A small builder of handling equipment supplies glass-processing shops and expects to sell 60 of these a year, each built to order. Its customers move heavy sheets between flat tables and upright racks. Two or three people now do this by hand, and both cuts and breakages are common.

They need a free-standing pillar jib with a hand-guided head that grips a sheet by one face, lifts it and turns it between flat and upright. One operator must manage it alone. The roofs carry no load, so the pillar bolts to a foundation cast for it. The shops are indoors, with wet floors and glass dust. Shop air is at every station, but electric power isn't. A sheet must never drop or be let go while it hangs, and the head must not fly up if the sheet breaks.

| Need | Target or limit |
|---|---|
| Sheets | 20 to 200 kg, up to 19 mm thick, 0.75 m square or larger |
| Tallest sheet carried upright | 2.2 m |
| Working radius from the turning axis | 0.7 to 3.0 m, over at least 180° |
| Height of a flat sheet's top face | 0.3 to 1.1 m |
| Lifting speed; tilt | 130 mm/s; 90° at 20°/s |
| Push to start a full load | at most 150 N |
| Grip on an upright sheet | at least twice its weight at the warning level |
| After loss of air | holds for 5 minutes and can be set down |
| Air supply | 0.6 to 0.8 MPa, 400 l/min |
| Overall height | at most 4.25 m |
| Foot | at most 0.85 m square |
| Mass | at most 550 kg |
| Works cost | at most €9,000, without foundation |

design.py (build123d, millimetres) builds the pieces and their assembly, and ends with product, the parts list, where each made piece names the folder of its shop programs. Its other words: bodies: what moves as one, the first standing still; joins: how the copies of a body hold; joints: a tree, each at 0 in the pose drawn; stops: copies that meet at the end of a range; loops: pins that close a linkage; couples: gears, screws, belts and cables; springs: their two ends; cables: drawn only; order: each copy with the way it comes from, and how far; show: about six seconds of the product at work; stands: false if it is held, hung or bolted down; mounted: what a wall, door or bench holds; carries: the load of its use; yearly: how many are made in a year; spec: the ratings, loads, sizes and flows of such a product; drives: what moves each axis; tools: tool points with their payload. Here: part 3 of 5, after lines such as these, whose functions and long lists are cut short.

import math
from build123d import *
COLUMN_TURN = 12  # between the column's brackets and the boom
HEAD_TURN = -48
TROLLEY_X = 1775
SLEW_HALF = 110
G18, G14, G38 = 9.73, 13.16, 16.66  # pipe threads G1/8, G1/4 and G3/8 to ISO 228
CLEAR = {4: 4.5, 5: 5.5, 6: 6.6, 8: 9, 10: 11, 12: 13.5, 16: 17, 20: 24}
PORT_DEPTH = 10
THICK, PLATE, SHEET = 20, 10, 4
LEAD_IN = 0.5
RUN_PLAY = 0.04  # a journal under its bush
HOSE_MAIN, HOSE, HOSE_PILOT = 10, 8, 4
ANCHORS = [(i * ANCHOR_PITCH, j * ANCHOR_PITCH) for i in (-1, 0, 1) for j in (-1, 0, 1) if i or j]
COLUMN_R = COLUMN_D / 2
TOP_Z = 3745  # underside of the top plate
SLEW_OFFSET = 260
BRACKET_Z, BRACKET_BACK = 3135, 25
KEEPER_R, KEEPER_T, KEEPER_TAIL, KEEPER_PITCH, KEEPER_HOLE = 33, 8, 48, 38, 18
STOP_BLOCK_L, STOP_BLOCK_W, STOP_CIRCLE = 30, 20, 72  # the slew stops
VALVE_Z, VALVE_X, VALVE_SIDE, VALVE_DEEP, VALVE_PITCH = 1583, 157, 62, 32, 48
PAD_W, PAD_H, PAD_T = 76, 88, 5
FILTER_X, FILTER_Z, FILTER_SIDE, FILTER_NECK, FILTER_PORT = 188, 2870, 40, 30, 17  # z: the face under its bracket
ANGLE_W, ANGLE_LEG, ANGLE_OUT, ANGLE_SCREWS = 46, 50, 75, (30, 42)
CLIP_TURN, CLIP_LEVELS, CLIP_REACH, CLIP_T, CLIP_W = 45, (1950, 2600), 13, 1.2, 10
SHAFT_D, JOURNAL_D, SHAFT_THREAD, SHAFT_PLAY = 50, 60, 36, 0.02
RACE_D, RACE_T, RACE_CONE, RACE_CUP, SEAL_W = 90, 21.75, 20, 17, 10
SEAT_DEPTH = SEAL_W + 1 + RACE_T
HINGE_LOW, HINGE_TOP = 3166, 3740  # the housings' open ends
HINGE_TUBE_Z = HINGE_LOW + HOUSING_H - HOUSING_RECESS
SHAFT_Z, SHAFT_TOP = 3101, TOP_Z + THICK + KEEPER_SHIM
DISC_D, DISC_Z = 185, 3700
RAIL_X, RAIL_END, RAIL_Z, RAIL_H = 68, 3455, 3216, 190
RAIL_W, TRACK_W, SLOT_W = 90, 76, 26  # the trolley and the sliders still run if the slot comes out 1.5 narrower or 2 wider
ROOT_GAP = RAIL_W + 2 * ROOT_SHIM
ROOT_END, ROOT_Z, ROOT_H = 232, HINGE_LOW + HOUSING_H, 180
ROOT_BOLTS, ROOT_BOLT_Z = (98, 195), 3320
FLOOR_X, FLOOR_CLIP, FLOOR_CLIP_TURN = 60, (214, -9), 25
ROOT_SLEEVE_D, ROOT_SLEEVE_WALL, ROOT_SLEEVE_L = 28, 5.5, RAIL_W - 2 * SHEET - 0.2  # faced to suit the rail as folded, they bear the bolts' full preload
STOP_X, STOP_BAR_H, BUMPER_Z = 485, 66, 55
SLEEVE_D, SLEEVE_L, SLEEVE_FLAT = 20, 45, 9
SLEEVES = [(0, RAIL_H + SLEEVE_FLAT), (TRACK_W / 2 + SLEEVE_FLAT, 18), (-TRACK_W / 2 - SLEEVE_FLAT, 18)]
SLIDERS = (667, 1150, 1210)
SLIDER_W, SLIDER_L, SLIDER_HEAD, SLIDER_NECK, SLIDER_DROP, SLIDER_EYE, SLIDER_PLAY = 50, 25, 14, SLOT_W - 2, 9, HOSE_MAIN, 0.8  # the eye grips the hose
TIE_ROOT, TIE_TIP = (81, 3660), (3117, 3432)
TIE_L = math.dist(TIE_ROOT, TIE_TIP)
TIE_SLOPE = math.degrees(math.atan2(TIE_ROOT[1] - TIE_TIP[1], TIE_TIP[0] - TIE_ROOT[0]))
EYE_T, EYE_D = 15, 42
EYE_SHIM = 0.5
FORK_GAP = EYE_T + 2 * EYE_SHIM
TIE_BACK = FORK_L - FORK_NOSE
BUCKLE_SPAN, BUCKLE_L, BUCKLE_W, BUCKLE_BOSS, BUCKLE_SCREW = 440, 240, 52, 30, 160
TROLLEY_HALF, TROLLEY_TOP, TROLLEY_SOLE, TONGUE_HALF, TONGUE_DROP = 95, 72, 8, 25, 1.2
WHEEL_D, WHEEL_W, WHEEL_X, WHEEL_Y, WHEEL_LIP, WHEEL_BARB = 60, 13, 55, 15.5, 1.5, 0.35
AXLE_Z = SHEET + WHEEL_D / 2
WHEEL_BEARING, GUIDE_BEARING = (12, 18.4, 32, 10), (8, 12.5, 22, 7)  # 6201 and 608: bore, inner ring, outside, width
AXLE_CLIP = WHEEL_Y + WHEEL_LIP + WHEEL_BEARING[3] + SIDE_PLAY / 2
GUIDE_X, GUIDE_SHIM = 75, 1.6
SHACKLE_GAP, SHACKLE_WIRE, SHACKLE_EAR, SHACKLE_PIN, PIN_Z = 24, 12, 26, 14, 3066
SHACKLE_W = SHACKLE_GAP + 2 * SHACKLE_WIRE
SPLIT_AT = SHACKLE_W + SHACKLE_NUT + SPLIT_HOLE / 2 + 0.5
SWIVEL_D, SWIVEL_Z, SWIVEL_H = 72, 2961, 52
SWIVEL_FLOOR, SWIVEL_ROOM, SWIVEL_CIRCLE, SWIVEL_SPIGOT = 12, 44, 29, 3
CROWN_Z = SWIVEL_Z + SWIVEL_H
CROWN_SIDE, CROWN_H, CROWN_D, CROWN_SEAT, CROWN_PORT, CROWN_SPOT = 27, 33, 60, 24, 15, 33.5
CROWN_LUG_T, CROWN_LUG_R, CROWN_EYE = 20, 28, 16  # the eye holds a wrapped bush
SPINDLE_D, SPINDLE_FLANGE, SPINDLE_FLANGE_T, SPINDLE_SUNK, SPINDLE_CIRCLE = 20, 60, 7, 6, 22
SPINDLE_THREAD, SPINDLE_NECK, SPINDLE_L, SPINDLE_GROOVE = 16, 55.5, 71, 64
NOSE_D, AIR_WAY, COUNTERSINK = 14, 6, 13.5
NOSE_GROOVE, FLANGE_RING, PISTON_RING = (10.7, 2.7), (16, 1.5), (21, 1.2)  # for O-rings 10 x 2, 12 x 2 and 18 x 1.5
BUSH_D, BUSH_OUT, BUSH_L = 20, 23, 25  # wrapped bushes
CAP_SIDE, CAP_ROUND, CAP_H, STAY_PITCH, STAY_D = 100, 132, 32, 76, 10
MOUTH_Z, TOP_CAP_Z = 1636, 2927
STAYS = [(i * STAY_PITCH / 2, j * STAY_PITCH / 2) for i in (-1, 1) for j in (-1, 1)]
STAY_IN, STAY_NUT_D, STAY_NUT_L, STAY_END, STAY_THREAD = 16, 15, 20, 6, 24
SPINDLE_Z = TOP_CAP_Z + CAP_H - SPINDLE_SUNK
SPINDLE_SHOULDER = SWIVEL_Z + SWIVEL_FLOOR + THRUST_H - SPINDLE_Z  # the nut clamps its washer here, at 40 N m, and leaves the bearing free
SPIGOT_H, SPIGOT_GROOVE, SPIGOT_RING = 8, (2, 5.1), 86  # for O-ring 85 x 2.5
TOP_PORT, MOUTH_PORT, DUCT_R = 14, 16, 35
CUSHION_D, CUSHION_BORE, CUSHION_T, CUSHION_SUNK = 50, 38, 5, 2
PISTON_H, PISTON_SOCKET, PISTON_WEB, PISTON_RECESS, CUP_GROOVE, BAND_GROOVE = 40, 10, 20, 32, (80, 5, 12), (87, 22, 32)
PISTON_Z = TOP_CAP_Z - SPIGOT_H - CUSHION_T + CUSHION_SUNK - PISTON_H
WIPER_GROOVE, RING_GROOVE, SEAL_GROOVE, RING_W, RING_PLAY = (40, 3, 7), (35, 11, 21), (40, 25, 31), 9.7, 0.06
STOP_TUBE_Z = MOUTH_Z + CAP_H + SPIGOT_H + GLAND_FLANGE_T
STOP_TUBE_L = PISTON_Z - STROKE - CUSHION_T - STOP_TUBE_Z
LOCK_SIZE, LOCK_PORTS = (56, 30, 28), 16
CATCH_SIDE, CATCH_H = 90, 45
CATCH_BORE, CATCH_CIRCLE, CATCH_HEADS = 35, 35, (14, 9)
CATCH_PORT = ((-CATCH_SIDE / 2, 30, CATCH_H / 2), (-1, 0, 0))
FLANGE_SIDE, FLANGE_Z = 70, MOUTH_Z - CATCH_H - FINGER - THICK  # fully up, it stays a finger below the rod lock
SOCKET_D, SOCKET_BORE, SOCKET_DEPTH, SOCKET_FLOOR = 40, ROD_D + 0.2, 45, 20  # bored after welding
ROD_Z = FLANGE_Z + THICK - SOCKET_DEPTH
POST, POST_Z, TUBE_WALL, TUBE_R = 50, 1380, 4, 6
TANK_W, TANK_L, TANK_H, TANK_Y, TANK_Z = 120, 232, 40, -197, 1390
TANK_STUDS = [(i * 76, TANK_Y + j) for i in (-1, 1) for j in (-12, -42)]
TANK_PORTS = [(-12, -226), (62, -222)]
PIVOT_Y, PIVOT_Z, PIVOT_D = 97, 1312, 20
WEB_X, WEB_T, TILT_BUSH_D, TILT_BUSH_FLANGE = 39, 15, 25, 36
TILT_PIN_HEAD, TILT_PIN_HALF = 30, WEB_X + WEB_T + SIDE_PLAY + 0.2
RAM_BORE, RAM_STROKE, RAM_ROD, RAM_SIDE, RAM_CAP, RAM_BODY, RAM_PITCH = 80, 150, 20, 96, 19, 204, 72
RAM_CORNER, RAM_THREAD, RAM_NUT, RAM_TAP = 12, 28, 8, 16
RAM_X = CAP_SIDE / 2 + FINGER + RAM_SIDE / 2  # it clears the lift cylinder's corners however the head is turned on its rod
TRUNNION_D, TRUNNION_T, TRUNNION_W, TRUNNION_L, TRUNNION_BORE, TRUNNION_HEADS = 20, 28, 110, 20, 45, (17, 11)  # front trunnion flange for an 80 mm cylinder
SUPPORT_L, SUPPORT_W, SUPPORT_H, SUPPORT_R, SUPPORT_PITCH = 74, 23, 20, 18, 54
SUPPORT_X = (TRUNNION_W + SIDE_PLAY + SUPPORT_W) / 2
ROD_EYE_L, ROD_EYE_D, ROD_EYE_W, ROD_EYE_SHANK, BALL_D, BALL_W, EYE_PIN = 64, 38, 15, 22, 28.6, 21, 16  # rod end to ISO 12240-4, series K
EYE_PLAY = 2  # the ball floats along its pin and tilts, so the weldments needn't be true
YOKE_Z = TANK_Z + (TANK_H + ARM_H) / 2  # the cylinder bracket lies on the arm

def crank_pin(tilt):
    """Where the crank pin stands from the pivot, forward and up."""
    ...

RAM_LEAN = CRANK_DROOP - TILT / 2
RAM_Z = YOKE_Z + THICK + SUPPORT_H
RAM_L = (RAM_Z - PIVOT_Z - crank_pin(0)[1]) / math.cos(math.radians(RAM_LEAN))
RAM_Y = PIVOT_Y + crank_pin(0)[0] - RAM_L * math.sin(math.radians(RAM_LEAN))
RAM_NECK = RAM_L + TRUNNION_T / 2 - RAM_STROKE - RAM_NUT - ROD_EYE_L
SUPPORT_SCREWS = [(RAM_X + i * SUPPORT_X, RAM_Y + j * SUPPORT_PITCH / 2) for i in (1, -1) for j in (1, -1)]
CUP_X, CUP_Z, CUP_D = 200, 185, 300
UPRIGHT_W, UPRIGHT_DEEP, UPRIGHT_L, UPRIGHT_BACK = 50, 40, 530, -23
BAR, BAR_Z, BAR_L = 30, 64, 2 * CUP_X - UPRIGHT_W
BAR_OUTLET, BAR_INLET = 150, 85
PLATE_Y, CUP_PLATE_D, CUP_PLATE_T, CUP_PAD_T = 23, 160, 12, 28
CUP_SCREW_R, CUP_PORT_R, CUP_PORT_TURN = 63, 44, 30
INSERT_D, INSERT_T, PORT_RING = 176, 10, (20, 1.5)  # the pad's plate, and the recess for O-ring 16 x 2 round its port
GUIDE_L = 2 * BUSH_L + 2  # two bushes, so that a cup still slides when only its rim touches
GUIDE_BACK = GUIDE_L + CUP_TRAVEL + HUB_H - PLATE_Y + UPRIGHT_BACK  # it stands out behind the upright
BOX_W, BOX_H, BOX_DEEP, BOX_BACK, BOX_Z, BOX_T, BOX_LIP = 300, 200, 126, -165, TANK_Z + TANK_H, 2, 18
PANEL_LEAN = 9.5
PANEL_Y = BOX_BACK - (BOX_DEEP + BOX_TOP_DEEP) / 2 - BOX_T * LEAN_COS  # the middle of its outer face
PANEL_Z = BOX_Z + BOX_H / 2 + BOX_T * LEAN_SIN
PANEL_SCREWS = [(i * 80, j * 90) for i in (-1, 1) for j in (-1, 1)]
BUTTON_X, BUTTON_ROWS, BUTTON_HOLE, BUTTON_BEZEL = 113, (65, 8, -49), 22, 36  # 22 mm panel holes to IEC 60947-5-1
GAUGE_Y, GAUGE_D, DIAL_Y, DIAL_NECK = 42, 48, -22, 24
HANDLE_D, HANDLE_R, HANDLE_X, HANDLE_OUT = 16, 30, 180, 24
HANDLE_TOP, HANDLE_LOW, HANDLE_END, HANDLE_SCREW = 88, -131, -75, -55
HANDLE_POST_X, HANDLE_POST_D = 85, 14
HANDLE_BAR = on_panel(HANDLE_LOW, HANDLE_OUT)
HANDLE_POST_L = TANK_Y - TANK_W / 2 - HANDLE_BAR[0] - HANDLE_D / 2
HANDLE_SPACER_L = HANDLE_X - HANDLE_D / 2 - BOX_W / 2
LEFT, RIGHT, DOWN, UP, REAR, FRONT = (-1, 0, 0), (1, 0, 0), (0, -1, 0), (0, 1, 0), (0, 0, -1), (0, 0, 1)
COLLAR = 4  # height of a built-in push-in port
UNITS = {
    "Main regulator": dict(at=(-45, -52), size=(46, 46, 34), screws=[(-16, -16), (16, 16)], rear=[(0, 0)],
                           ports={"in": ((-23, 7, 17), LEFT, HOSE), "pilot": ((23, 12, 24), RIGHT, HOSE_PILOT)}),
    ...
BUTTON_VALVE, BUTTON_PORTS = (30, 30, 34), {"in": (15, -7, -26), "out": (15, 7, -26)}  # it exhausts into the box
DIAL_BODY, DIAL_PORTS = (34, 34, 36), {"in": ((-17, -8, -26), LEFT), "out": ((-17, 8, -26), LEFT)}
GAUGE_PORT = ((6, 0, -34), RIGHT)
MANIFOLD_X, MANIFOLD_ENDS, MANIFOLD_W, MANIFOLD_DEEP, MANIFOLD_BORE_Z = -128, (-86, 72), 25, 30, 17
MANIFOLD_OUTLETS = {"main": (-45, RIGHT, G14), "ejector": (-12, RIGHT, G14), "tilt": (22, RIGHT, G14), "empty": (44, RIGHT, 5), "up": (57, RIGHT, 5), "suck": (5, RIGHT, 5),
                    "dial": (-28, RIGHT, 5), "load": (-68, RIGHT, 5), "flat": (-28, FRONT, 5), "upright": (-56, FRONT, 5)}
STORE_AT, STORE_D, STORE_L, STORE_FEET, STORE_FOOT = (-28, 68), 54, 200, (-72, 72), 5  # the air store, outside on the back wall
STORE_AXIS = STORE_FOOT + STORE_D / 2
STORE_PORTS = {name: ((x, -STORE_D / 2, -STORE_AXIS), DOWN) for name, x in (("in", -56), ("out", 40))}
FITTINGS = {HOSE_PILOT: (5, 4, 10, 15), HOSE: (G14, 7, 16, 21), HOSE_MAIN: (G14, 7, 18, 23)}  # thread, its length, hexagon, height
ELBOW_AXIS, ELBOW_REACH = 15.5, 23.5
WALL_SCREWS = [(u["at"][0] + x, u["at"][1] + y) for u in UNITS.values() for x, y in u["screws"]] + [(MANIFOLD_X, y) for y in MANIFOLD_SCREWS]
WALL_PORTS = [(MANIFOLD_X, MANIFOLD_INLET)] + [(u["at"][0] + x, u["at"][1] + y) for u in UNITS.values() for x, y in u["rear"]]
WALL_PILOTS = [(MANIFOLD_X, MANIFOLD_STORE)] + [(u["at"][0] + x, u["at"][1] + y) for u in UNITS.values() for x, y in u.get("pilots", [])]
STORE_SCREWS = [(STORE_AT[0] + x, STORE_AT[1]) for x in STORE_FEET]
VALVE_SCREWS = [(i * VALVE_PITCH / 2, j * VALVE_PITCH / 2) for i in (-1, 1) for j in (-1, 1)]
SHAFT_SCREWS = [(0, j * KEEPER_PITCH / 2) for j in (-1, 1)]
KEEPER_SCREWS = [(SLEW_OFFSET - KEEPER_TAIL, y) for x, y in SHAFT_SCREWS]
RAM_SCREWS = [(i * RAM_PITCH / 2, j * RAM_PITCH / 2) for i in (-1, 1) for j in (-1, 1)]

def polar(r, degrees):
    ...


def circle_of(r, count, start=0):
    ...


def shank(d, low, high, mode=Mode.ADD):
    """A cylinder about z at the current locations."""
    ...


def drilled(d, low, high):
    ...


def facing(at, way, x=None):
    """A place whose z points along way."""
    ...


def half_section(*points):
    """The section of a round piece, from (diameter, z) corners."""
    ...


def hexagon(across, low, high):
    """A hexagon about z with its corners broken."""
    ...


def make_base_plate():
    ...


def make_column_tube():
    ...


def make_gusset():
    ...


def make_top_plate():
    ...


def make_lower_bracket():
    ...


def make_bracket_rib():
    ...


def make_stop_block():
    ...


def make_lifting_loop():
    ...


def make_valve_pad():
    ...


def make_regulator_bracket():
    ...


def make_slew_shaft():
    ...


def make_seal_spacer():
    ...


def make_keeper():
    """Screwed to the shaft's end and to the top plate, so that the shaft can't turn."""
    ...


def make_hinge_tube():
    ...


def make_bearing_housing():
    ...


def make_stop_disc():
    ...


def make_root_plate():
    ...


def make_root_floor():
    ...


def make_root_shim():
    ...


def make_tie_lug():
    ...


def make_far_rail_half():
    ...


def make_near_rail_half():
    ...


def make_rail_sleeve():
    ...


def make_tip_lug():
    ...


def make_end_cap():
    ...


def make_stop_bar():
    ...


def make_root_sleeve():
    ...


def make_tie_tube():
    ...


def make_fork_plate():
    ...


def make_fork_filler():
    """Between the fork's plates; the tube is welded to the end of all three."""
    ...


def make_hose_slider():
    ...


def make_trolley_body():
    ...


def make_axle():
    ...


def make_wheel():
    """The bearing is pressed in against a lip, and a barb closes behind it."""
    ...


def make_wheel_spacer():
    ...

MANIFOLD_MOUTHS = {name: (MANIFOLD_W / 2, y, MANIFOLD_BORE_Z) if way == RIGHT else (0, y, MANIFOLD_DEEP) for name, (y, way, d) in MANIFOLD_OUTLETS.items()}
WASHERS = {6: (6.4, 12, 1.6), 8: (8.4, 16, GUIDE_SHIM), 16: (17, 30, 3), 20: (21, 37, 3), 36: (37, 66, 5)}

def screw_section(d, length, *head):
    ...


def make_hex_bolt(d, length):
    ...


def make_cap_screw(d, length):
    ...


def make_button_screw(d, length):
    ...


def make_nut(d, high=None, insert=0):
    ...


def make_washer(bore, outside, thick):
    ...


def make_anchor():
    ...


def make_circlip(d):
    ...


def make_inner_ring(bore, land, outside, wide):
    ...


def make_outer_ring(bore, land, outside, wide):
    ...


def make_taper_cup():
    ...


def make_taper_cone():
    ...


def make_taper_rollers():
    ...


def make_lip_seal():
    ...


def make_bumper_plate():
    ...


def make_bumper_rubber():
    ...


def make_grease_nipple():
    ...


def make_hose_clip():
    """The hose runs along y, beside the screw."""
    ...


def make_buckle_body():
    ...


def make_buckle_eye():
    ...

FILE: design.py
def make_trunnion_support():
    """The bore lies along x through the origin."""
    with BuildPart() as support:
        with BuildSketch(Plane.YZ):
            Rectangle(SUPPORT_L, SUPPORT_H, align=(Align.CENTER, Align.MAX))
            Circle(SUPPORT_R)
            Circle((TRUNNION_D + 0.1) / 2, mode=Mode.SUBTRACT)
        extrude(amount=SUPPORT_W / 2, both=True)
        with Locations((0, SUPPORT_PITCH / 2), (0, -SUPPORT_PITCH / 2)):
            drilled(CLEAR[10], -SUPPORT_H, 0)
    return support.part


def make_rod_eye():
    """The rod end's body: its bore lies along x through the origin, and the shank points up."""
    with BuildPart() as eye:
        with Locations(facing((0, 0, 0), RIGHT)):
            shank(ROD_EYE_D, -ROD_EYE_W / 2, ROD_EYE_W / 2)
        fillet(eye.edges().filter_by(GeomType.CIRCLE), 2)
        shank(ROD_EYE_SHANK - 0.2, ROD_EYE_D / 2 - 2, ROD_EYE_L)
        add(hexagon(ROD_EYE_SHANK, ROD_EYE_L - RAM_NUT, ROD_EYE_L))
        drilled(16, ROD_EYE_L - RAM_THREAD, ROD_EYE_L)
        Sphere(BALL_D / 2 + 0.03, mode=Mode.SUBTRACT)
    return eye.part


def make_eye_ball():
    with BuildPart() as ball:
        Sphere(BALL_D / 2)
        Box(BALL_W, BALL_D, BALL_D, mode=Mode.INTERSECT)
        with Locations(facing((0, 0, 0), RIGHT)):
            drilled(EYE_PIN, -BALL_W, BALL_W)
    return ball.part


def make_fitting(tube):
    thread, length, across, high = FITTINGS[tube]
    with BuildPart() as fitting:
        add(hexagon(across, 0, 5.5))
        revolve(screw_section(thread, length, (thread, 0), (tube + 5.5, 0), (tube + 5.5, high - 2.5), (tube + 2, high - 2.5), (tube + 2, high - 1), (tube + 5, high - 1), (tube + 5, high), (0, high)), Axis.Z)
        drilled(tube, 3, high)
        drilled(0.6 * tube, -length, 3)
    return fitting.part


def make_elbow(tube, thread=G14, throttle=False):
    """The tube goes in from +x."""
    with BuildPart() as elbow:
        add(hexagon(thread + 3, 0, 5.5))
        revolve(screw_section(thread, 7, (thread, 0), (15, 0), (15, ELBOW_AXIS + 6), (12, ELBOW_AXIS + 7.5), (0, ELBOW_AXIS + 7.5)), Axis.Z)
        if throttle:
            shank(4, ELBOW_AXIS, ELBOW_AXIS + 12)
            shank(11, ELBOW_AXIS + 12, ELBOW_AXIS + 17)
        with Locations(facing((0, 0, ELBOW_AXIS), RIGHT)):
            shank(14, 0, ELBOW_REACH)
            drilled(tube, 0, ELBOW_REACH)
        drilled(5.6, -7, ELBOW_AXIS + 2)
    return elbow.part


def make_silencer():
    with BuildPart() as silencer:
        add(hexagon(16, 0, 4))
        revolve(screw_section(G14, 7, (G14, 0), (13, 4), (11, 9), (0, 9)), Axis.Z)
        drilled(AIR_WAY, -7, 9)
    return silencer.part


KNOB_STEM, BOWL_THREAD = 8, 32


def push_in(at, way, tube):
    """A port that is built into a unit."""
    with Locations(facing(at, way)):
        shank(tube + 4, -1, COLLAR)
        drilled(tube, -5, COLLAR)


LOCK_WAYS = {"supply": ((0, LOCK_SIZE[1] / 2, ELBOW_AXIS), UP), "onward": ((LOCK_PORTS, -LOCK_SIZE[1] / 2, ELBOW_AXIS), DOWN), "lift": ((-LOCK_PORTS, -LOCK_SIZE[1] / 2, ELBOW_AXIS), DOWN)}
LOCK_PILOTS = {name: ((way * (LOCK_SIZE[0] / 2 - 8), 0, LOCK_SIZE[2]), FRONT) for name, way in (("pilot", 1), ("sense", -1))}


def make_lock_valve():
    with BuildPart() as valve:
        with BuildSketch():
            RectangleRounded(*LOCK_SIZE[:2], 4)
        extrude(amount=LOCK_SIZE[2])
        add(hexagon(19, LOCK_SIZE[2], LOCK_SIZE[2] + 5))
        shank(4, LOCK_SIZE[2], LOCK_SIZE[2] + 11)  # the throttle's needle and knob
        shank(11, LOCK_SIZE[2] + 11, LOCK_SIZE[2] + 16)
        shank(G38, -9, 0)
        drilled(HOSE, -9, ELBOW_AXIS)
        for at, way in LOCK_WAYS.values():
            push_in(at, way, HOSE)
        for at, way in LOCK_PILOTS.values():
            push_in(at, way, HOSE_PILOT)
    return valve.part


def make_rod_lock():
    """Its jaws float, so it doesn't guide the rod; z = 0 is its underside."""
    with BuildPart() as lock:
        with BuildSketch():
            RectangleRounded(CATCH_SIDE, CATCH_SIDE, 8)
            Circle(CATCH_BORE / 2, mode=Mode.SUBTRACT)
        extrude(amount=CATCH_H)
        with Locations([facing((x, y, 0), REAR) for x, y in circle_of(CATCH_CIRCLE, 4, 45)]):
            CounterBoreHole(CLEAR[8] / 2, CATCH_HEADS[0] / 2, CATCH_HEADS[1])
        push_in(*CATCH_PORT, HOSE_PILOT)
    return lock.part


def make_air_store():
    """z = 0 lies on the box's back wall, and the bottle behind it."""
    with BuildPart() as store:
        with Locations(facing((0, 0, -STORE_AXIS), RIGHT)):
            shank(STORE_D, -STORE_L / 2, STORE_L / 2)
        fillet(store.edges().filter_by(GeomType.CIRCLE), 12)
        with Locations([(x, 0) for x in STORE_FEET]):
            Box(16, 24, 2 * STORE_FOOT, align=(Align.CENTER, Align.CENTER, Align.MAX))
            drilled(4, -8, 0)
        for at, way in STORE_PORTS.values():
            push_in(at, way, HOSE_PILOT)
    return store.part


def air_unit(name):
    """The block of a unit on the back wall, with its ports and tapped holes."""
    unit = UNITS[name]
    with BuildPart() as block:
        with BuildSketch():
            RectangleRounded(*unit["size"][:2], 3)
        extrude(amount=unit["size"][2])
        for port in unit["ports"].values():
            push_in(*port)
        for holes, d, depth in ((unit["screws"], 4, 8), (unit["rear"], G14, PORT_DEPTH), (unit.get("pilots", []), 5, 6)):
            for x, y in holes:
                with Locations((x, y)):
                    drilled(d, 0, depth)
    return block.part


def make_unit(name, *domes):
    """A unit with what stands on its front: (x, y, diameter, height) of a bonnet, silencer, whistle or bowl."""
    deep = UNITS[name]["size"][2]
    with BuildPart() as unit:
        add(air_unit(name))
        for x, y, d, high in domes:
            with Locations((x, y, deep)):
                Cone(d / 2, 0.42 * d, high, align=(Align.CENTER, Align.CENTER, Align.MIN))
    return unit.part


def make_button_bezel():
    with BuildPart() as bezel:
        revolve(half_section((0, -12), (BUTTON_HOLE, -12), (BUTTON_HOLE, 0), (BUTTON_BEZEL, 0), (BUTTON_BEZEL, 3), (BUTTON_BEZEL - 7, 11), (20.2, 11), (20.2, 3), (0, 3)), Axis.Z)
    return bezel.part


def make_button_cap():
    with BuildPart() as cap:
        shank(20, 3, 13)
        fillet(cap.edges().sort_by(Axis.Z)[-1], 2)
    return cap.part


def make_button_valve():
    with BuildPart() as valve:
        with BuildSketch(Plane.XY.offset(-BOX_T)):
            RectangleRounded(*BUTTON_VALVE[:2], 3)
        extrude(amount=-BUTTON_VALVE[2])
        for at in BUTTON_PORTS.values():
            push_in(at, RIGHT, HOSE_PILOT)
        drilled(BUTTON_HOLE, -13, 0)
    return valve.part


def make_gauge_case():
    with BuildPart() as case:
        revolve(half_section((0, -40), (12, -40), (12, -26), (GAUGE_D, -26), (GAUGE_D, 0), (GAUGE_D + 8, 0), (GAUGE_D + 8, 2), (GAUGE_D, 7), (GAUGE_D - 4, 7), (GAUGE_D - 4, 2), (0, 2)), Axis.Z)
        push_in(*GAUGE_PORT, HOSE_PILOT)
    return case.part


def make_gauge_face():
    with BuildPart() as face:
        shank(GAUGE_D - 4, 2, 3)
        shank(2, 3, 5)
        with Locations((0, 0, 3)):
            with PolarLocations(GAUGE_D / 2 - 6, 11, -45, 270, endpoint=True):
                Box(5, 0.8, 0.6, mode=Mode.SUBTRACT)  # the scale's ticks
    return face.part


def make_gauge_glass():
    with BuildPart() as glass:
        shank(GAUGE_D - 4, 5.5, 7)
    return glass.part


def make_gauge_pointer():
    with BuildPart() as pointer:
        with BuildSketch(Plane.XY.offset(4)):
            Polygon((-6, -1.2), (16, -0.3), (16, 0.3), (-6, 1.2), align=None)
        extrude(amount=0.6)
        shank(5, 3.5, 5)
        drilled(2, 3.5, 5)
    return pointer.part


def make_panel_nut(d, high=5):
    with BuildPart() as nut:
        with BuildSketch():
            RegularPolygon(d / 2 + 3.5, 12, major_radius=False)
            Circle(d / 2, mode=Mode.SUBTRACT)
        extrude(amount=high)
    return nut.part


def make_knob(d, low, high):
    """A ribbed knob, pressed onto its regulator's stem."""
    with BuildPart() as knob:
        shank(d, low, high)
        fillet(knob.edges().sort_by(Axis.Z)[-1], 2)
        with PolarLocations(d / 2 + 0.6, 12):
            drilled(3, low + 4, high)
        drilled(KNOB_STEM, low, low + 10)
    return knob.part


def make_dial_regulator():
    with BuildPart() as body:
        with BuildSketch(Plane.XY.offset(-BOX_T)):
            RectangleRounded(*DIAL_BODY[:2], 4)
        extrude(amount=-DIAL_BODY[2])
        shank(DIAL_NECK, -BOX_T, 7)
        shank(KNOB_STEM, 7, 16)
        for at, way in DIAL_PORTS.values():
            push_in(at, way, HOSE_PILOT)
    return body.part


def make_filter_body():
    """The filter regulator: z = 0 is the face under its bracket."""
    with BuildPart() as body:
        with BuildSketch():
            RectangleRounded(FILTER_SIDE, FILTER_SIDE, 5)
        extrude(amount=-2 * FILTER_PORT)
        shank(FILTER_NECK, 0, 12)
        shank(KNOB_STEM, 12, 21)
        drilled(BOWL_THREAD, -2 * FILTER_PORT, 7 - 2 * FILTER_PORT)
        with Locations(facing((0, -FILTER_SIDE / 2, -FILTER_PORT), UP)):
            drilled(G18, 0, 8)
        with Locations([facing((way * FILTER_SIDE / 2, 0, -FILTER_PORT), (-way, 0, 0)) for way in (1, -1)]):
            drilled(G14, 0, PORT_DEPTH)
            drilled(AIR_WAY, 0, FILTER_SIDE / 2)
    return body.part


def make_filter_bowl():
    top = -2 * FILTER_PORT
    with BuildPart() as bowl:
        revolve(half_section((0, top - 132), (9, top - 132), (9, top - 120), (30, top - 118), (42, top - 106), (42, top - 16), (FILTER_SIDE - 2, top), (BOWL_THREAD, top),
                             (BOWL_THREAD, top + 6), (BOWL_THREAD - 6, top + 6), (BOWL_THREAD - 6, top - 2), (36, top - 16), (36, top - 104), (26, top - 114), (0, top - 114)), Axis.Z)
    return bowl.part


def make_filter_gauge():
    with BuildPart() as gauge:
        revolve(half_section((0, -6), (G18, -6), (G18, 0), (12, 0), (12, 6), (42, 6), (42, 24), (38, 24), (38, 22), (0, 22)), Axis.Z)
        with Locations((0, 0, 22)):
            with PolarLocations(15, 11, -45, 270, endpoint=True):
                Box(4, 0.8, 0.6, mode=Mode.SUBTRACT)
            with Locations(Rot(0, 0, 63) * Pos(4, 0, 0.5)):
                Box(18, 1.2, 1)
    return gauge.part


def make_hand_valve():
    """z = 0 lies on its pad."""
    with BuildPart() as body:
        with BuildSketch():
            RectangleRounded(VALVE_SIDE, VALVE_SIDE, 6)
        extrude(amount=VALVE_DEEP)
        revolve(half_section((0, VALVE_DEEP), (52, VALVE_DEEP), (46, 58), (0, 58)), Axis.Z)
        drilled(16, 38, 58)
        with Locations(VALVE_SCREWS):
            drilled(CLEAR[5], 0, VALVE_DEEP)
        with Locations([facing((0, way * VALVE_SIDE / 2, VALVE_DEEP / 2), (0, -way, 0)) for way in (1, -1)]):
            drilled(G14, 0, PORT_DEPTH)
            drilled(HOSE, 0, VALVE_SIDE / 2)
    return body.part


LEVER_SEAT, LEVER_L = Location((0, 0, 70), (78, 0, 0)), 96


def make_valve_hub():
    with BuildPart() as hub:
        revolve(half_section((0, 38), (15.9, 38), (15.9, 58), (42, 58), (42, 74), (34, 80), (0, 80)), Axis.Z)
        with Locations(LEVER_SEAT):
            drilled(8, 10, 30)
    return hub.part


def make_valve_lever():
    with BuildPart() as lever:
        shank(8, 10, LEVER_L)
    return lever.part


def make_valve_ball():
    with BuildPart() as ball:
        with Locations((0, 0, LEVER_L)):
            Sphere(13)
        drilled(8, 0, LEVER_L)
    return ball.part


# ================================================================ Where each copy stands
ACROSS, ASIDE = Plane.XZ.location, Plane.YZ.location  # a plate in the xz plane, its thickness toward -y; in the yz plane, toward +x
FLIP = Rot(180, 0, 0)
WAYS = (1, -1)
COLUMN = Rot(0, 0, COLUMN_TURN) * Pos(-SLEW_OFFSET, 0, 0)
VALVE = COLUMN * Pos(VALVE_X, 0, VALVE_Z) * ASIDE
LEVER = VALVE * LEVER_SEAT
FILTER = COLUMN * Pos(FILTER_X, 0, FILTER_Z)
RACES = [Pos(0, 0, HINGE_LOW + SEAT_DEPTH) * FLIP, Pos(0, 0, HINGE_TOP - SEAT_DEPTH)]
CLIPS = [COLUMN * Rot(0, 0, CLIP_TURN) * Pos(COLUMN_R, 0, z) * ASIDE for z in CLIP_LEVELS] + [Pos(*FLOOR_CLIP, ROOT_Z) * Rot(0, 0, FLOOR_CLIP_TURN) * Rot(0, 180, 0)]
BUMPERS = [facing((x, 0, RAIL_Z + BUMPER_Z), way) for x, way in ((STOP_X, RIGHT), (RAIL_END, LEFT))]
TIE = Pos(TIE_ROOT[0], 0, TIE_ROOT[1]) * Rot(0, TIE_SLOPE, 0)
FORKS = [TIE * Pos(BUCKLE_SPAN, 0, 0), TIE * Pos(TIE_L, 0, 0) * Rot(0, 180, 0)]
PINS = ([(Pos(x, 0, ROOT_BOLT_Z), ROOT_GAP / 2 + PLATE) for x in ROOT_BOLTS] + [(TIE, FORK_GAP / 2 + PLATE)]
        + [(fork, FORK_GAP / 2 + THICK) for fork in FORKS])  # the five M16 bolts, each with half its grip
PIN_HEADS = [at * facing((0, -half - WASHERS[16][2], 0), DOWN, RIGHT) for at, half in PINS]
TROLLEY = Pos(TROLLEY_X, 0, RAIL_Z)
HUBS = [TROLLEY * facing((i * WHEEL_X, 0, AXLE_Z), (0, j, 0), RIGHT) for i in WAYS for j in WAYS]
GUIDES = [TROLLEY * Pos(way * GUIDE_X, 0, TROLLEY_SOLE) * FLIP for way in WAYS]
HANG = Pos(TROLLEY_X, 0, 0)
SHACKLE_BOLT = HANG * facing((0, -SHACKLE_W / 2, PIN_Z), DOWN, RIGHT)
THRUST = HANG * Pos(0, 0, SWIVEL_Z + SWIVEL_FLOOR)
HEAD = HANG * Rot(0, 0, HEAD_TURN)
SPINDLE = HEAD * Pos(0, 0, SPINDLE_Z)
MOUTH = HEAD * Pos(0, 0, MOUTH_Z)
PISTON = HEAD * Pos(0, 0, PISTON_Z)
LOCK = MOUTH * facing((-CAP_SIDE / 2, 0, MOUTH_PORT), LEFT, DOWN)
TANK = HEAD * Pos(0, TANK_Y, TANK_Z + TANK_H / 2)
FRAME = HEAD * Pos(0, PIVOT_Y, PIVOT_Z)
CATCH = MOUTH * Pos(0, 0, -CATCH_H)
RAM = HEAD * Pos(RAM_X, RAM_Y, RAM_Z) * Rot(RAM_LEAN, 0, 0)
RAM_FRONT = RAM * Pos(0, 0, TRUNNION_T / 2)
ROD_EYE = RAM * Pos(0, 0, -RAM_L)
BARS = [FRAME * turn * Pos(0, 0, BAR_Z) * ASIDE for turn in (Rot(0, 0, 0), FLIP)]
CORNERS = [(i, j) for j in WAYS for i in WAYS]
STEMS = [FRAME * facing((i * CUP_X, UPRIGHT_BACK, j * CUP_Z), UP, RIGHT) for i, j in CORNERS]
PORT_X, PORT_Z = polar(CUP_PORT_R, CUP_PORT_TURN)
CUPS = [stem * Pos(0, 0, PLATE_Y - UPRIGHT_BACK) * Rot(0, 0, math.degrees(math.atan2(-j * PORT_Z, -i * PORT_X)) - CUP_PORT_TURN) for stem, (i, j) in zip(STEMS, CORNERS)]
BOX = HEAD * Pos(0, BOX_BACK, BOX_Z)
BACK = BOX * Pos(0, -BOX_T, BOX_H / 2) * ACROSS
PANEL = HEAD * Pos(0, PANEL_Y, PANEL_Z) * Rot(90 - PANEL_LEAN, 0, 0)
BUTTONS = [PANEL * Pos(way * BUTTON_X, y, 0) * Rot(0, 0, 90 + 90 * way) for y in BUTTON_ROWS for way in (-1, 1)]  # down, release, suck, up, flat, upright
GAUGE, DIAL = PANEL * Pos(0, GAUGE_Y, 0), PANEL * Pos(0, DIAL_Y, 0)
MANIFOLD = BACK * Pos(MANIFOLD_X, 0, 0)
OUTLETS = {name: MANIFOLD * facing(MANIFOLD_MOUTHS[name], way) for name, (y, way, d) in MANIFOLD_OUTLETS.items()}
PILOT_OUTLETS = [name for name, (y, way, d) in MANIFOLD_OUTLETS.items() if d != G14]
STORE = BACK * Pos(*STORE_AT, -BOX_T)
HANDLE_SIDES = [PANEL * facing((way * BOX_W / 2, HANDLE_TOP, HANDLE_SCREW), (way, 0, 0)) for way in WAYS]
HANDLE_POSTS = [HEAD * facing((way * HANDLE_POST_X, TANK_Y - TANK_W / 2, HANDLE_BAR[1]), DOWN) for way in WAYS]


def up(places, z):
    """The same places, moved along their own z."""
    return [at * Pos(0, 0, z) for at in places]


AT = {
    # Column
    "Base plate": [COLUMN],
    "Column tube": up([COLUMN], THICK),
    "Gusset": [COLUMN * Rot(0, 0, turn) * Pos(COLUMN_R, PLATE / 2, THICK) * ACROSS for turn in range(45, 360, 90)],
    "Top plate": up([COLUMN], TOP_Z),
    "Lower bracket": up([COLUMN], BRACKET_Z),
    "Bracket rib": [COLUMN * Pos(COLUMN_R, PLATE / 2, BRACKET_Z) * ACROSS],
    "Stop block": [COLUMN * Pos(SLEW_OFFSET - STOP_CIRCLE, 0, TOP_Z - THICK)],
    "Lifting loop": up([COLUMN], TOP_Z + THICK),
    "Valve pad": [COLUMN * Pos(VALVE_X, 0, VALVE_Z - PAD_H / 2) * Rot(0, 0, -90)],
    "Anchor": [COLUMN * Pos(x, y, 0) for x, y in ANCHORS],
    "Anchor washer": [COLUMN * Pos(x, y, THICK) for x, y in ANCHORS],
    "Anchor nut": [COLUMN * Pos(x, y, THICK + WASHERS[20][2]) for x, y in ANCHORS],
    # Air supply
    "Hand valve": [VALVE],
    "Valve hub": [VALVE],
    "Valve lever": [LEVER],
    "Valve ball": [LEVER],
    "Valve screw": [VALVE * Pos(x, y, VALVE_DEEP) for x, y in VALVE_SCREWS],
    "Valve fitting": [VALVE * facing((0, way * VALVE_SIDE / 2, VALVE_DEEP / 2), (0, way, 0)) for way in WAYS],
    "Regulator bracket": [COLUMN * Pos(COLUMN_R, 0, FILTER_Z) * ACROSS],
    "Bracket screw": [COLUMN * facing((COLUMN_R + SHEET, 0, FILTER_Z - down), RIGHT) for down in ANGLE_SCREWS],
    "Filter regulator": [FILTER],
    "Filter bowl": [FILTER],
    "Filter knob": [FILTER],
    "Filter gauge": [FILTER * facing((0, -FILTER_SIDE / 2, -FILTER_PORT), DOWN, RIGHT)],
    "Filter nut": up([FILTER], SHEET),
    "Filter elbow": [FILTER * facing((-FILTER_SIDE / 2, 0, -FILTER_PORT), LEFT, UP)],
    "Filter fitting": [FILTER * facing((FILTER_SIDE / 2, 0, -FILTER_PORT), RIGHT)],
    "Hose clip": CLIPS,
    "Clip screw": up(CLIPS, 2 * CLIP_T),
    # Slew bearing
    "Slew shaft": [COLUMN * Pos(SLEW_OFFSET, 0, SHAFT_Z)],
    "Seal spacer": [Pos(0, 0, BRACKET_Z + THICK)],
    "Slew cone": RACES,
    "Slew rollers": RACES,
    "Slew cup": RACES,
    "Lip seal": up(RACES, SEAT_DEPTH - SEAL_W),
    "Slew washer": [Pos(0, 0, BRACKET_Z) * FLIP],
    "Slew nut": [Pos(0, 0, BRACKET_Z - WASHERS[SHAFT_THREAD][2]) * FLIP],
    "Keeper washer": [COLUMN * Pos(x, y, TOP_Z + THICK) for x, y in KEEPER_SCREWS],
    "Keeper": [COLUMN * Pos(SLEW_OFFSET, 0, SHAFT_TOP)],
    "Keeper screw": [COLUMN * Pos(x, y, SHAFT_TOP + KEEPER_T) for x, y in KEEPER_SCREWS + [(SLEW_OFFSET + x, y) for x, y in SHAFT_SCREWS]],
    "Grease nipple": [Pos(0, 0, SHAFT_TOP)],

    # Hinge, boom and tie
    "Hinge tube": [Pos(0, 0, HINGE_TUBE_Z)],
    "Bearing housing": [Pos(0, 0, HINGE_LOW), Pos(0, 0, HINGE_TOP) * FLIP],
    "Stop disc": [Pos(0, 0, DISC_Z)],
    "Stop lug": [Rot(0, 0, way * (180 - SLEW_HALF)) * Pos(STOP_CIRCLE, -way * STOP_BLOCK_W, DISC_Z + THICK) for way in WAYS],
    "Root plate": [Pos(0, y, ROOT_Z) * ACROSS for y in (-ROOT_GAP / 2, ROOT_GAP / 2 + PLATE)],
    "Root shim": [Pos(0, y, ROOT_BOLT_Z) * ACROSS for y in (-RAIL_W / 2, ROOT_GAP / 2)],
    "Root floor": [Pos(0, 0, ROOT_Z)],
    "Tie lug": [Pos(0, y, TIE_ROOT[1]) * ACROSS for y in (-FORK_GAP / 2, FORK_GAP / 2 + PLATE)],
    "Far rail half": [Pos(RAIL_X, 0, RAIL_Z)],
    "Near rail half": [Pos(RAIL_X, 0, RAIL_Z)],
    "Rail sleeve": [facing((x, y, RAIL_Z + z), RIGHT, (0, y, 0) if y else FRONT) for x, sleeves in ((RAIL_END - SLEEVE_L, SLEEVES), (RAIL_X, SLEEVES[:1])) for y, z in sleeves],
    "Tip lug": [Pos(TIE_TIP[0], EYE_T / 2, TIE_TIP[1]) * ACROSS],
    "End cap": [Pos(RAIL_END, 0, RAIL_Z) * ASIDE],
    "End cap bolt": [facing((RAIL_END + PLATE, y, RAIL_Z + z), RIGHT) for y, z in SLEEVES],
    "Stop bar": [Pos(0, THICK / 2, ROOT_BOLT_Z) * ACROSS],
    "Root sleeve": [facing((x, -ROOT_SLEEVE_L / 2, ROOT_BOLT_Z), UP) for x in ROOT_BOLTS],
    "Bumper plate": BUMPERS,
    "Bumper": BUMPERS,
    "Root bolt": PIN_HEADS[:2],
    "Lug bolt": PIN_HEADS[2:3],
    "Fork bolt": PIN_HEADS[3:],
    "Bolt washer": [at * facing((0, way * half, 0), (0, way, 0)) for way in (-1, 1) for at, half in PINS],
    "Bolt nut": [at * facing((0, half + WASHERS[16][2], 0), UP, RIGHT) for at, half in PINS],
    "Turnbuckle": [TIE * Pos(BUCKLE_SPAN / 2, 0, 0) * Rot(0, 90, 0)],
    "Turnbuckle eye": [TIE * Rot(0, 90, 0), FORKS[0] * Rot(0, -90, 0)],
    "Turnbuckle nut": [TIE * facing(((BUCKLE_SPAN + way * BUCKLE_L) / 2, 0, 0), (way, 0, 0)) for way in WAYS],
    "Tie tube": [FORKS[0] * facing((TIE_BACK, 0, 0), RIGHT)],
    "Fork plate": [fork * Pos(0, y, 0) * ACROSS for y in (-FORK_GAP / 2, FORK_GAP / 2 + THICK) for fork in FORKS],
    "Fork filler": [fork * Pos(0, FORK_GAP / 2, 0) * ACROSS for fork in FORKS],
    "Eye shim": [at * facing((0, way * EYE_T / 2, 0), (0, way, 0)) for at in [TIE, *FORKS] for way in WAYS],
    "Hose slider": [Pos(x - SLIDER_L / 2, 0, RAIL_Z) * ASIDE for x in SLIDERS],
    # Trolley and hanger
    "Trolley body": [TROLLEY * Pos(0, THICK / 2, 0) * ACROSS],
    "Axle": HUBS[::2],
    "Wheel spacer": up(HUBS, THICK / 2),
    "Wheel": up(HUBS, WHEEL_Y),
    "Wheel bearing inner": up(HUBS, WHEEL_Y + WHEEL_LIP),
    "Wheel bearing outer": up(HUBS, WHEEL_Y + WHEEL_LIP),
    "Axle circlip": up(HUBS, AXLE_CLIP + 0.05),
    "Guide shim": GUIDES,
    "Guide bearing inner": up(GUIDES, GUIDE_SHIM),
    "Guide bearing outer": up(GUIDES, GUIDE_SHIM),
    "Guide screw": up(GUIDES, GUIDE_SHIM + GUIDE_BEARING[3]),
    "Skid plate": [TROLLEY * Pos(0, 0, -TONGUE_DROP) * FLIP],
    "Eye bolt": [TROLLEY * Pos(0, 0, -TONGUE_DROP - PLATE) * FLIP],
    "Shackle": up([HANG], PIN_Z),
    "Shackle pin": [SHACKLE_BOLT],
    "Shackle nut": [SHACKLE_BOLT * Pos(0, 0, -SHACKLE_W) * FLIP],
    "Split pin": [SHACKLE_BOLT * facing((SHACKLE_PIN / 2, 0, -SPLIT_AT), RIGHT, UP)],
    # Swivel
    "Swivel cap": up([HANG], CROWN_Z),
    "Lug bush": [HANG * facing((0, -CROWN_LUG_T / 2, PIN_Z), UP)],
    "Swivel housing": up([HANG], SWIVEL_Z),
    "Swivel screw": [HANG * Pos(x, y, CROWN_Z + CROWN_SEAT) for x, y in circle_of(SWIVEL_CIRCLE, 4, 45)],
    "Swivel fitting": [HANG * facing((-CROWN_SPOT, 0, CROWN_Z + CROWN_PORT), LEFT)],
    "Swivel bush": up([HANG], SWIVEL_Z + 1),
    "Nose bush": up([HANG], CROWN_Z - SWIVEL_SPIGOT),
    "Thrust housing washer": [THRUST],
    "Thrust balls": [THRUST],
    "Thrust shaft washer": [THRUST],
    "Spindle washer": up([SPINDLE], SPINDLE_SHOULDER),
    "Spindle nut": up([SPINDLE], SPINDLE_SHOULDER + WASHERS[SPINDLE_THREAD][2]),
    "Swivel spindle": [SPINDLE],
    "Spindle screw": [SPINDLE * Pos(x, y, SPINDLE_FLANGE_T) for x, y in circle_of(SPINDLE_CIRCLE, 4, 45)],
    "Nose O-ring": up([SPINDLE], SPINDLE_GROOVE + NOSE_GROOVE[1] / 2),
    "Flange O-ring": up([SPINDLE], -FLANGE_RING[1] / 2),
    # Lift cylinder
    "Top cap": up([HEAD], TOP_CAP_Z),
    "Barrel": up([MOUTH], CAP_H),
    "Bottom cap": [MOUTH],
    "Cap O-ring": [HEAD * Pos(0, 0, z + way * sum(SPIGOT_GROOVE) / 2) for z, way in ((MOUTH_Z + CAP_H, 1), (TOP_CAP_Z, -1))],
    "Stay rod": [MOUTH * Pos(x, y, STAY_END) for x, y in STAYS],
    "Stay nut": [MOUTH * Pos(x, y, 0) for x, y in STAYS],
    "Rod bush": [MOUTH],
    "Rod wiper": [MOUTH * Pos(0, 0, WIPER_GROOVE[2]) * FLIP],
    "Rod guide ring": up([MOUTH], RING_GROOVE[1]),
    "Rod seal": up([MOUTH], SEAL_GROOVE[1]),
    "Stop tube": up([HEAD], STOP_TUBE_Z),
    "Cushion ring": [HEAD * Pos(0, 0, STOP_TUBE_Z + STOP_TUBE_L), PISTON * Pos(0, 0, PISTON_H - CUSHION_SUNK)],
    "Silencer": [HEAD * facing((0, CAP_SIDE / 2, TOP_CAP_Z + TOP_PORT), UP)],
    "Cap elbow": [HEAD * facing((-CAP_SIDE / 2, 0, TOP_CAP_Z + TOP_PORT), LEFT, REAR)],
    "Lock valve": [LOCK],
    "Rod lock": [CATCH],
    "Rod lock screw": [CATCH * Pos(x, y, CATCH_HEADS[1]) * FLIP for x, y in circle_of(CATCH_CIRCLE, 4, 45)],
    "Piston": [PISTON],
    "Piston seal": [PISTON * Pos(0, 0, CUP_GROOVE[2]) * FLIP],
    "Guide band": up([PISTON], BAND_GROOVE[1]),
    "Piston O-ring": up([PISTON], PISTON_SOCKET + PISTON_RING[1] / 2),
    "Piston washer": up([PISTON], PISTON_WEB),
    "Piston screw": up([PISTON], PISTON_WEB + WASHERS[16][2]),
    "Piston rod": up([HEAD], ROD_Z),
    # Head
    "Head flange": up([HEAD], FLANGE_Z),
    "Rod socket": up([HEAD], ROD_Z),
    "Head screw": [HEAD * Pos(0, 0, ROD_Z - SOCKET_FLOOR) * FLIP],
    "Post": up([HEAD], POST_Z),
    "Arm": [HEAD * Pos(0, -POST / 2, TANK_Z + TANK_H / 2) * ACROSS],
    "Reserve tube": [TANK * ASIDE],
    "Reserve end": [TANK * facing((way * TANK_L / 2, 0, 0), (way, 0, 0), UP) for way in WAYS],
    "Weld stud": [HEAD * Pos(x, y, BOX_Z) for x, y in TANK_STUDS],
    "Reserve fitting": [HEAD * Pos(x, y, BOX_Z) for x, y in TANK_PORTS],
    "Cheek": [FRAME * Pos(x, 0, 0) * ASIDE for x in (POST / 2, -POST / 2 - PLATE)],
    "Pivot boss": [FRAME * ASIDE],
    "Tilt pin": [FRAME * ASIDE],
    "Pin set screw": [FRAME * facing((0, (PIVOT_D - RUN_PLAY) / 2 + 10, 0), UP)],
    "Tilt circlip": [FRAME * Pos(-TILT_PIN_HALF - 0.05, 0, 0) * Rot(0, 0, 180) * ASIDE],
    "Cylinder bracket": up([HEAD], YOKE_Z),
    "Trunnion support": [HEAD * Pos(RAM_X + way * SUPPORT_X, RAM_Y, RAM_Z) for way in WAYS],
    "Support screw": [HEAD * Pos(x, y, RAM_Z) for x, y in SUPPORT_SCREWS],
    "Pin circlip": [ROD_EYE * Pos(BALL_W / 2 + EYE_PLAY + 0.05, 0, 0) * ASIDE],
    # Tilt cylinder
    "Trunnion flange": [RAM],
    "Trunnion screw": [RAM * Pos(x, y, TRUNNION_HEADS[1] - TRUNNION_T / 2) * FLIP for x, y in RAM_SCREWS],
    "Tilt cylinder": [RAM_FRONT],
    "Throttle": [RAM_FRONT * facing((0, -RAM_SIDE / 2, z), DOWN, way) for z, way in ((RAM_CAP / 2, FRONT), (RAM_BODY - RAM_CAP / 2, REAR))],
    "Tilt rod": up([RAM_FRONT], -RAM_NECK - RAM_STROKE),
    "Tilt rod nut": up([ROD_EYE], ROD_EYE_L),
    "Rod eye": [ROD_EYE],
    "Eye ball": [ROD_EYE],
    # Cup frame
    "Upright": [FRAME * Pos(way * CUP_X, UPRIGHT_BACK, 0) for way in WAYS],
    "Cross bar": BARS,
    "Web": [FRAME * Pos(-WEB_X - WEB_T, 0, 0) * ASIDE],
    "Crank web": [FRAME * Pos(WEB_X, 0, 0) * ASIDE],
    "Crank pin": [FRAME * Pos(WEB_X + WEB_T, *crank_pin(0)) * ASIDE],
    "Tilt bush": [FRAME * facing((way * WEB_X, 0, 0), (way, 0, 0)) for way in WAYS],
    "Bar fitting": [bar * facing((0, BAR / 2, way * BAR_OUTLET), UP) for bar in BARS for way in WAYS],
    "Bar elbow": [FRAME * facing((-BAR_INLET, 0, way * (BAR_Z - BAR / 2)), (0, 0, -way), LEFT) for way in WAYS],
    "Stem guide": up(STEMS, -GUIDE_BACK),
    "Stem bush": up(STEMS, LEAD_IN - GUIDE_BACK) + up(STEMS, GUIDE_L - BUSH_L - LEAD_IN - GUIDE_BACK),
    "Cup stem": up(STEMS, -GUIDE_BACK),
    "Cup spring": up(STEMS, SHEET),
    "Cup disc": CUPS,
    "Port O-ring": [cup * Pos(PORT_X, PORT_Z, CUP_PLATE_T - PORT_RING[1] / 2) for cup in CUPS],
    "Cup pad": up(CUPS, CUP_PLATE_T),
    "Pad insert": up(CUPS, CUP_PLATE_T),
    "Pad screw": [cup * Pos(x, y, 0) * FLIP for cup in CUPS for x, y in circle_of(CUP_SCREW_R, 6)],
    "Cup elbow": [FRAME * facing((i * (CUP_X - PORT_X), PLATE_Y, j * (CUP_Z + PORT_Z)), DOWN, (0, 0, -j)) for i, j in CORNERS],
    # Control box
    "Box shell": [BOX],
    "Box side": [BOX * Pos(x, 0, 0) * ASIDE for x in (BOX_W / 2 - BOX_T, -BOX_W / 2)],
    "Clinch nut": [PANEL * Pos(x, y, -2 * BOX_T) * FLIP for x, y in PANEL_SCREWS],
    "Stud washer": [HEAD * Pos(x, y, BOX_Z + BOX_T) for x, y in TANK_STUDS],
    "Stud nut": [HEAD * Pos(x, y, BOX_Z + BOX_T + WASHERS[6][2]) for x, y in TANK_STUDS],
    "Distributor": [MANIFOLD],
    "Distributor plug": [MANIFOLD * facing((0, y, MANIFOLD_BORE_Z), way) for y, way in zip(MANIFOLD_ENDS, (DOWN, UP))],
    "Distributor fitting": [OUTLETS[name] for name in ("main", "ejector", "tilt")],
    "Pilot fitting": [OUTLETS[name] for name in PILOT_OUTLETS],
    **{name: [BACK * Pos(*unit["at"], 0)] for name, unit in UNITS.items()},
    "Unit screw": [BACK * Pos(x, y, -BOX_T) * FLIP for x, y in WALL_SCREWS],
    "Wall fitting": [BACK * Pos(x, y, 0) * FLIP for x, y in WALL_PORTS],
    "Wall pilot fitting": [BACK * Pos(x, y, 0) * FLIP for x, y in WALL_PILOTS],
    "Air store": [STORE],
    "Store screw": [BACK * Pos(x, y, 0) for x, y in STORE_SCREWS],
    "Panel": up([PANEL], -BOX_T),
    "Panel screw": [PANEL * Pos(x, y, 0) for x, y in PANEL_SCREWS],
    "Button bezel": BUTTONS,
    "Red button": BUTTONS[:2],
    "Green button": BUTTONS[2:],
    "Button valve": BUTTONS,
    "Vacuum gauge": [GAUGE],
    "Gauge face": [GAUGE],
    "Gauge pointer": [GAUGE * Rot(0, 0, -45)],
    "Gauge glass": [GAUGE],
    "Gauge nut": [GAUGE * Pos(0, 0, -BOX_T) * FLIP],
    "Load regulator": [DIAL],
    "Load dial": [DIAL],
    "Dial nut": [DIAL],
    "Handle": [PANEL],
    "Handle post": HANDLE_POSTS,
    "Post screw": up(HANDLE_POSTS, HANDLE_POST_L + HANDLE_D),
    "Handle spacer": HANDLE_SIDES,
    "Handle screw": up(HANDLE_SIDES, HANDLE_SPACER_L + HANDLE_D),
    "Handle nut": [side * Pos(0, 0, -BOX_T) * FLIP for side in HANDLE_SIDES],
}


if __name__ == "__main__":
    assembly = Compound(children=[
        *[at * make_base_plate() for at in AT["Base plate"]],  # Base plate
        *[at * make_column_tube() for at in AT["Column tube"]],  # Column tube
        *[at * make_gusset() for at in AT["Gusset"]],  # Gusset
        *[at * make_top_plate() for at in AT["Top plate"]],  # Top plate
        *[at * make_lower_bracket() for at in AT["Lower bracket"]],  # Lower bracket
        *[at * make_bracket_rib() for at in AT["Bracket rib"]],  # Bracket rib
        *[at * make_stop_block() for at in AT["Stop block"]],  # Stop block
        *[at * make_lifting_loop() for at in AT["Lifting loop"]],  # Lifting loop
        *[at * make_valve_pad() for at in AT["Valve pad"]],  # Valve pad
        *[at * make_anchor() for at in AT["Anchor"]],  # Anchor
        *[at * make_washer(*WASHERS[20]) for at in AT["Anchor washer"]],  # Anchor washer
        *[at * make_nut(20) for at in AT["Anchor nut"]],  # Anchor nut
        *[at * make_hand_valve() for at in AT["Hand valve"]],  # Hand valve
        *[at * make_valve_hub() for at in AT["Valve hub"]],  # Valve hub
        *[at * make_valve_lever() for at in AT["Valve lever"]],  # Valve lever
        *[at * make_valve_ball() for at in AT["Valve ball"]],  # Valve ball
        *[at * make_cap_screw(5, 40) for at in AT["Valve screw"]],  # Valve screw
        *[at * make_fitting(HOSE_MAIN) for at in AT["Valve fitting"]],  # Valve fitting
        *[at * make_regulator_bracket() for at in AT["Regulator bracket"]],  # Regulator bracket
        *[at * make_button_screw(5, 12) for at in AT["Bracket screw"]],  # Bracket screw
        *[at * make_filter_body() for at in AT["Filter regulator"]],  # Filter regulator
        *[at * make_filter_bowl() for at in AT["Filter bowl"]],  # Filter bowl
        *[at * make_knob(26, 12, 58) for at in AT["Filter knob"]],  # Filter knob
        *[at * make_filter_gauge() for at in AT["Filter gauge"]],  # Filter gauge
        *[at * make_panel_nut(FILTER_NECK) for at in AT["Filter nut"]],  # Filter nut
        *[at * make_elbow(HOSE_MAIN) for at in AT["Filter elbow"]],  # Filter elbow
        *[at * make_fitting(HOSE_MAIN) for at in AT["Filter fitting"]],  # Filter fitting
        *[at * make_hose_clip() for at in AT["Hose clip"]],  # Hose clip
        *[at * make_button_screw(5, 10) for at in AT["Clip screw"]],  # Clip screw
        *[at * make_slew_shaft() for at in AT["Slew shaft"]],  # Slew shaft
        *[at * make_seal_spacer() for at in AT["Seal spacer"]],  # Seal spacer
        *[at * make_taper_cone() for at in AT["Slew cone"]],  # Slew cone
        *[at * make_taper_rollers() for at in AT["Slew rollers"]],  # Slew rollers
        *[at * make_taper_cup() for at in AT["Slew cup"]],  # Slew cup
        *[at * make_lip_seal() for at in AT["Lip seal"]],  # Lip seal
        *[at * make_washer(*WASHERS[SHAFT_THREAD]) for at in AT["Slew washer"]],  # Slew washer
        *[at * make_nut(SHAFT_THREAD, insert=8) for at in AT["Slew nut"]],  # Slew nut
        *[at * make_washer(*WASHERS[8]) for at in AT["Keeper washer"]],  # Keeper washer
        *[at * make_keeper() for at in AT["Keeper"]],  # Keeper
        *[at * make_button_screw(8, 20) for at in AT["Keeper screw"]],  # Keeper screw
        *[at * make_grease_nipple() for at in AT["Grease nipple"]],  # Grease nipple
        *[at * make_hinge_tube() for at in AT["Hinge tube"]],  # Hinge tube
        *[at * make_bearing_housing() for at in AT["Bearing housing"]],  # Bearing housing
        *[at * make_stop_disc() for at in AT["Stop disc"]],  # Stop disc
        *[at * make_stop_block() for at in AT["Stop lug"]],  # Stop lug
        *[at * make_root_plate() for at in AT["Root plate"]],  # Root plate
        *[at * make_root_shim() for at in AT["Root shim"]],  # Root shim
        *[at * make_root_floor() for at in AT["Root floor"]],  # Root floor
        *[at * make_tie_lug() for at in AT["Tie lug"]],  # Tie lug
        *[at * make_far_rail_half() for at in AT["Far rail half"]],  # Far rail half
        *[at * make_near_rail_half() for at in AT["Near rail half"]],  # Near rail half
        *[at * make_rail_sleeve() for at in AT["Rail sleeve"]],  # Rail sleeve
        *[at * make_tip_lug() for at in AT["Tip lug"]],  # Tip lug
        *[at * make_end_cap() for at in AT["End cap"]],  # End cap
        *[at * make_hex_bolt(10, 30) for at in AT["End cap bolt"]],  # End cap bolt
        *[at * make_stop_bar() for at in AT["Stop bar"]],  # Stop bar
        *[at * make_root_sleeve() for at in AT["Root sleeve"]],  # Root sleeve
        *[at * make_bumper_plate() for at in AT["Bumper plate"]],  # Bumper plate
        *[at * make_bumper_rubber() for at in AT["Bumper"]],  # Bumper
        *[at * make_hex_bolt(16, 140) for at in AT["Root bolt"]],  # Root bolt
        *[at * make_hex_bolt(16, 70) for at in AT["Lug bolt"]],  # Lug bolt
        *[at * make_hex_bolt(16, 90) for at in AT["Fork bolt"]],  # Fork bolt
        *[at * make_washer(*WASHERS[16]) for at in AT["Bolt washer"]],  # Bolt washer
        *[at * make_nut(16, insert=4.8) for at in AT["Bolt nut"]],  # Bolt nut
        *[at * make_buckle_body() for at in AT["Turnbuckle"]],  # Turnbuckle
        *[at * make_buckle_eye() for at in AT["Turnbuckle eye"]],  # Turnbuckle eye
        *[at * make_nut(20, 10) for at in AT["Turnbuckle nut"]],  # Turnbuckle nut
        *[at * make_tie_tube() for at in AT["Tie tube"]],  # Tie tube
        *[at * make_fork_plate() for at in AT["Fork plate"]],  # Fork plate
        *[at * make_fork_filler() for at in AT["Fork filler"]],  # Fork filler
        *[at * make_washer(16.1, 22, EYE_SHIM) for at in AT["Eye shim"]],  # Eye shim
        *[at * make_hose_slider() for at in AT["Hose slider"]],  # Hose slider
        *[at * make_trolley_body() for at in AT["Trolley body"]],  # Trolley body
        *[at * make_axle() for at in AT["Axle"]],  # Axle
        *[at * make_wheel_spacer() for at in AT["Wheel spacer"]],  # Wheel spacer
        *[at * make_wheel() for at in AT["Wheel"]],  # Wheel
        *[at * make_inner_ring(*WHEEL_BEARING) for at in AT["Wheel bearing inner"]],  # Wheel bearing inner
        *[at * make_outer_ring(*WHEEL_BEARING) for at in AT["Wheel bearing outer"]],  # Wheel bearing outer
        *[at * make_circlip(WHEEL_BEARING[0]) for at in AT["Axle circlip"]],  # Axle circlip
        *[at * make_washer(*WASHERS[8]) for at in AT["Guide shim"]],  # Guide shim
        *[at * make_inner_ring(*GUIDE_BEARING) for at in AT["Guide bearing inner"]],  # Guide bearing inner
        *[at * make_outer_ring(*GUIDE_BEARING) for at in AT["Guide bearing outer"]],  # Guide bearing outer
        *[at * make_cap_screw(8, 20) for at in AT["Guide screw"]],  # Guide screw
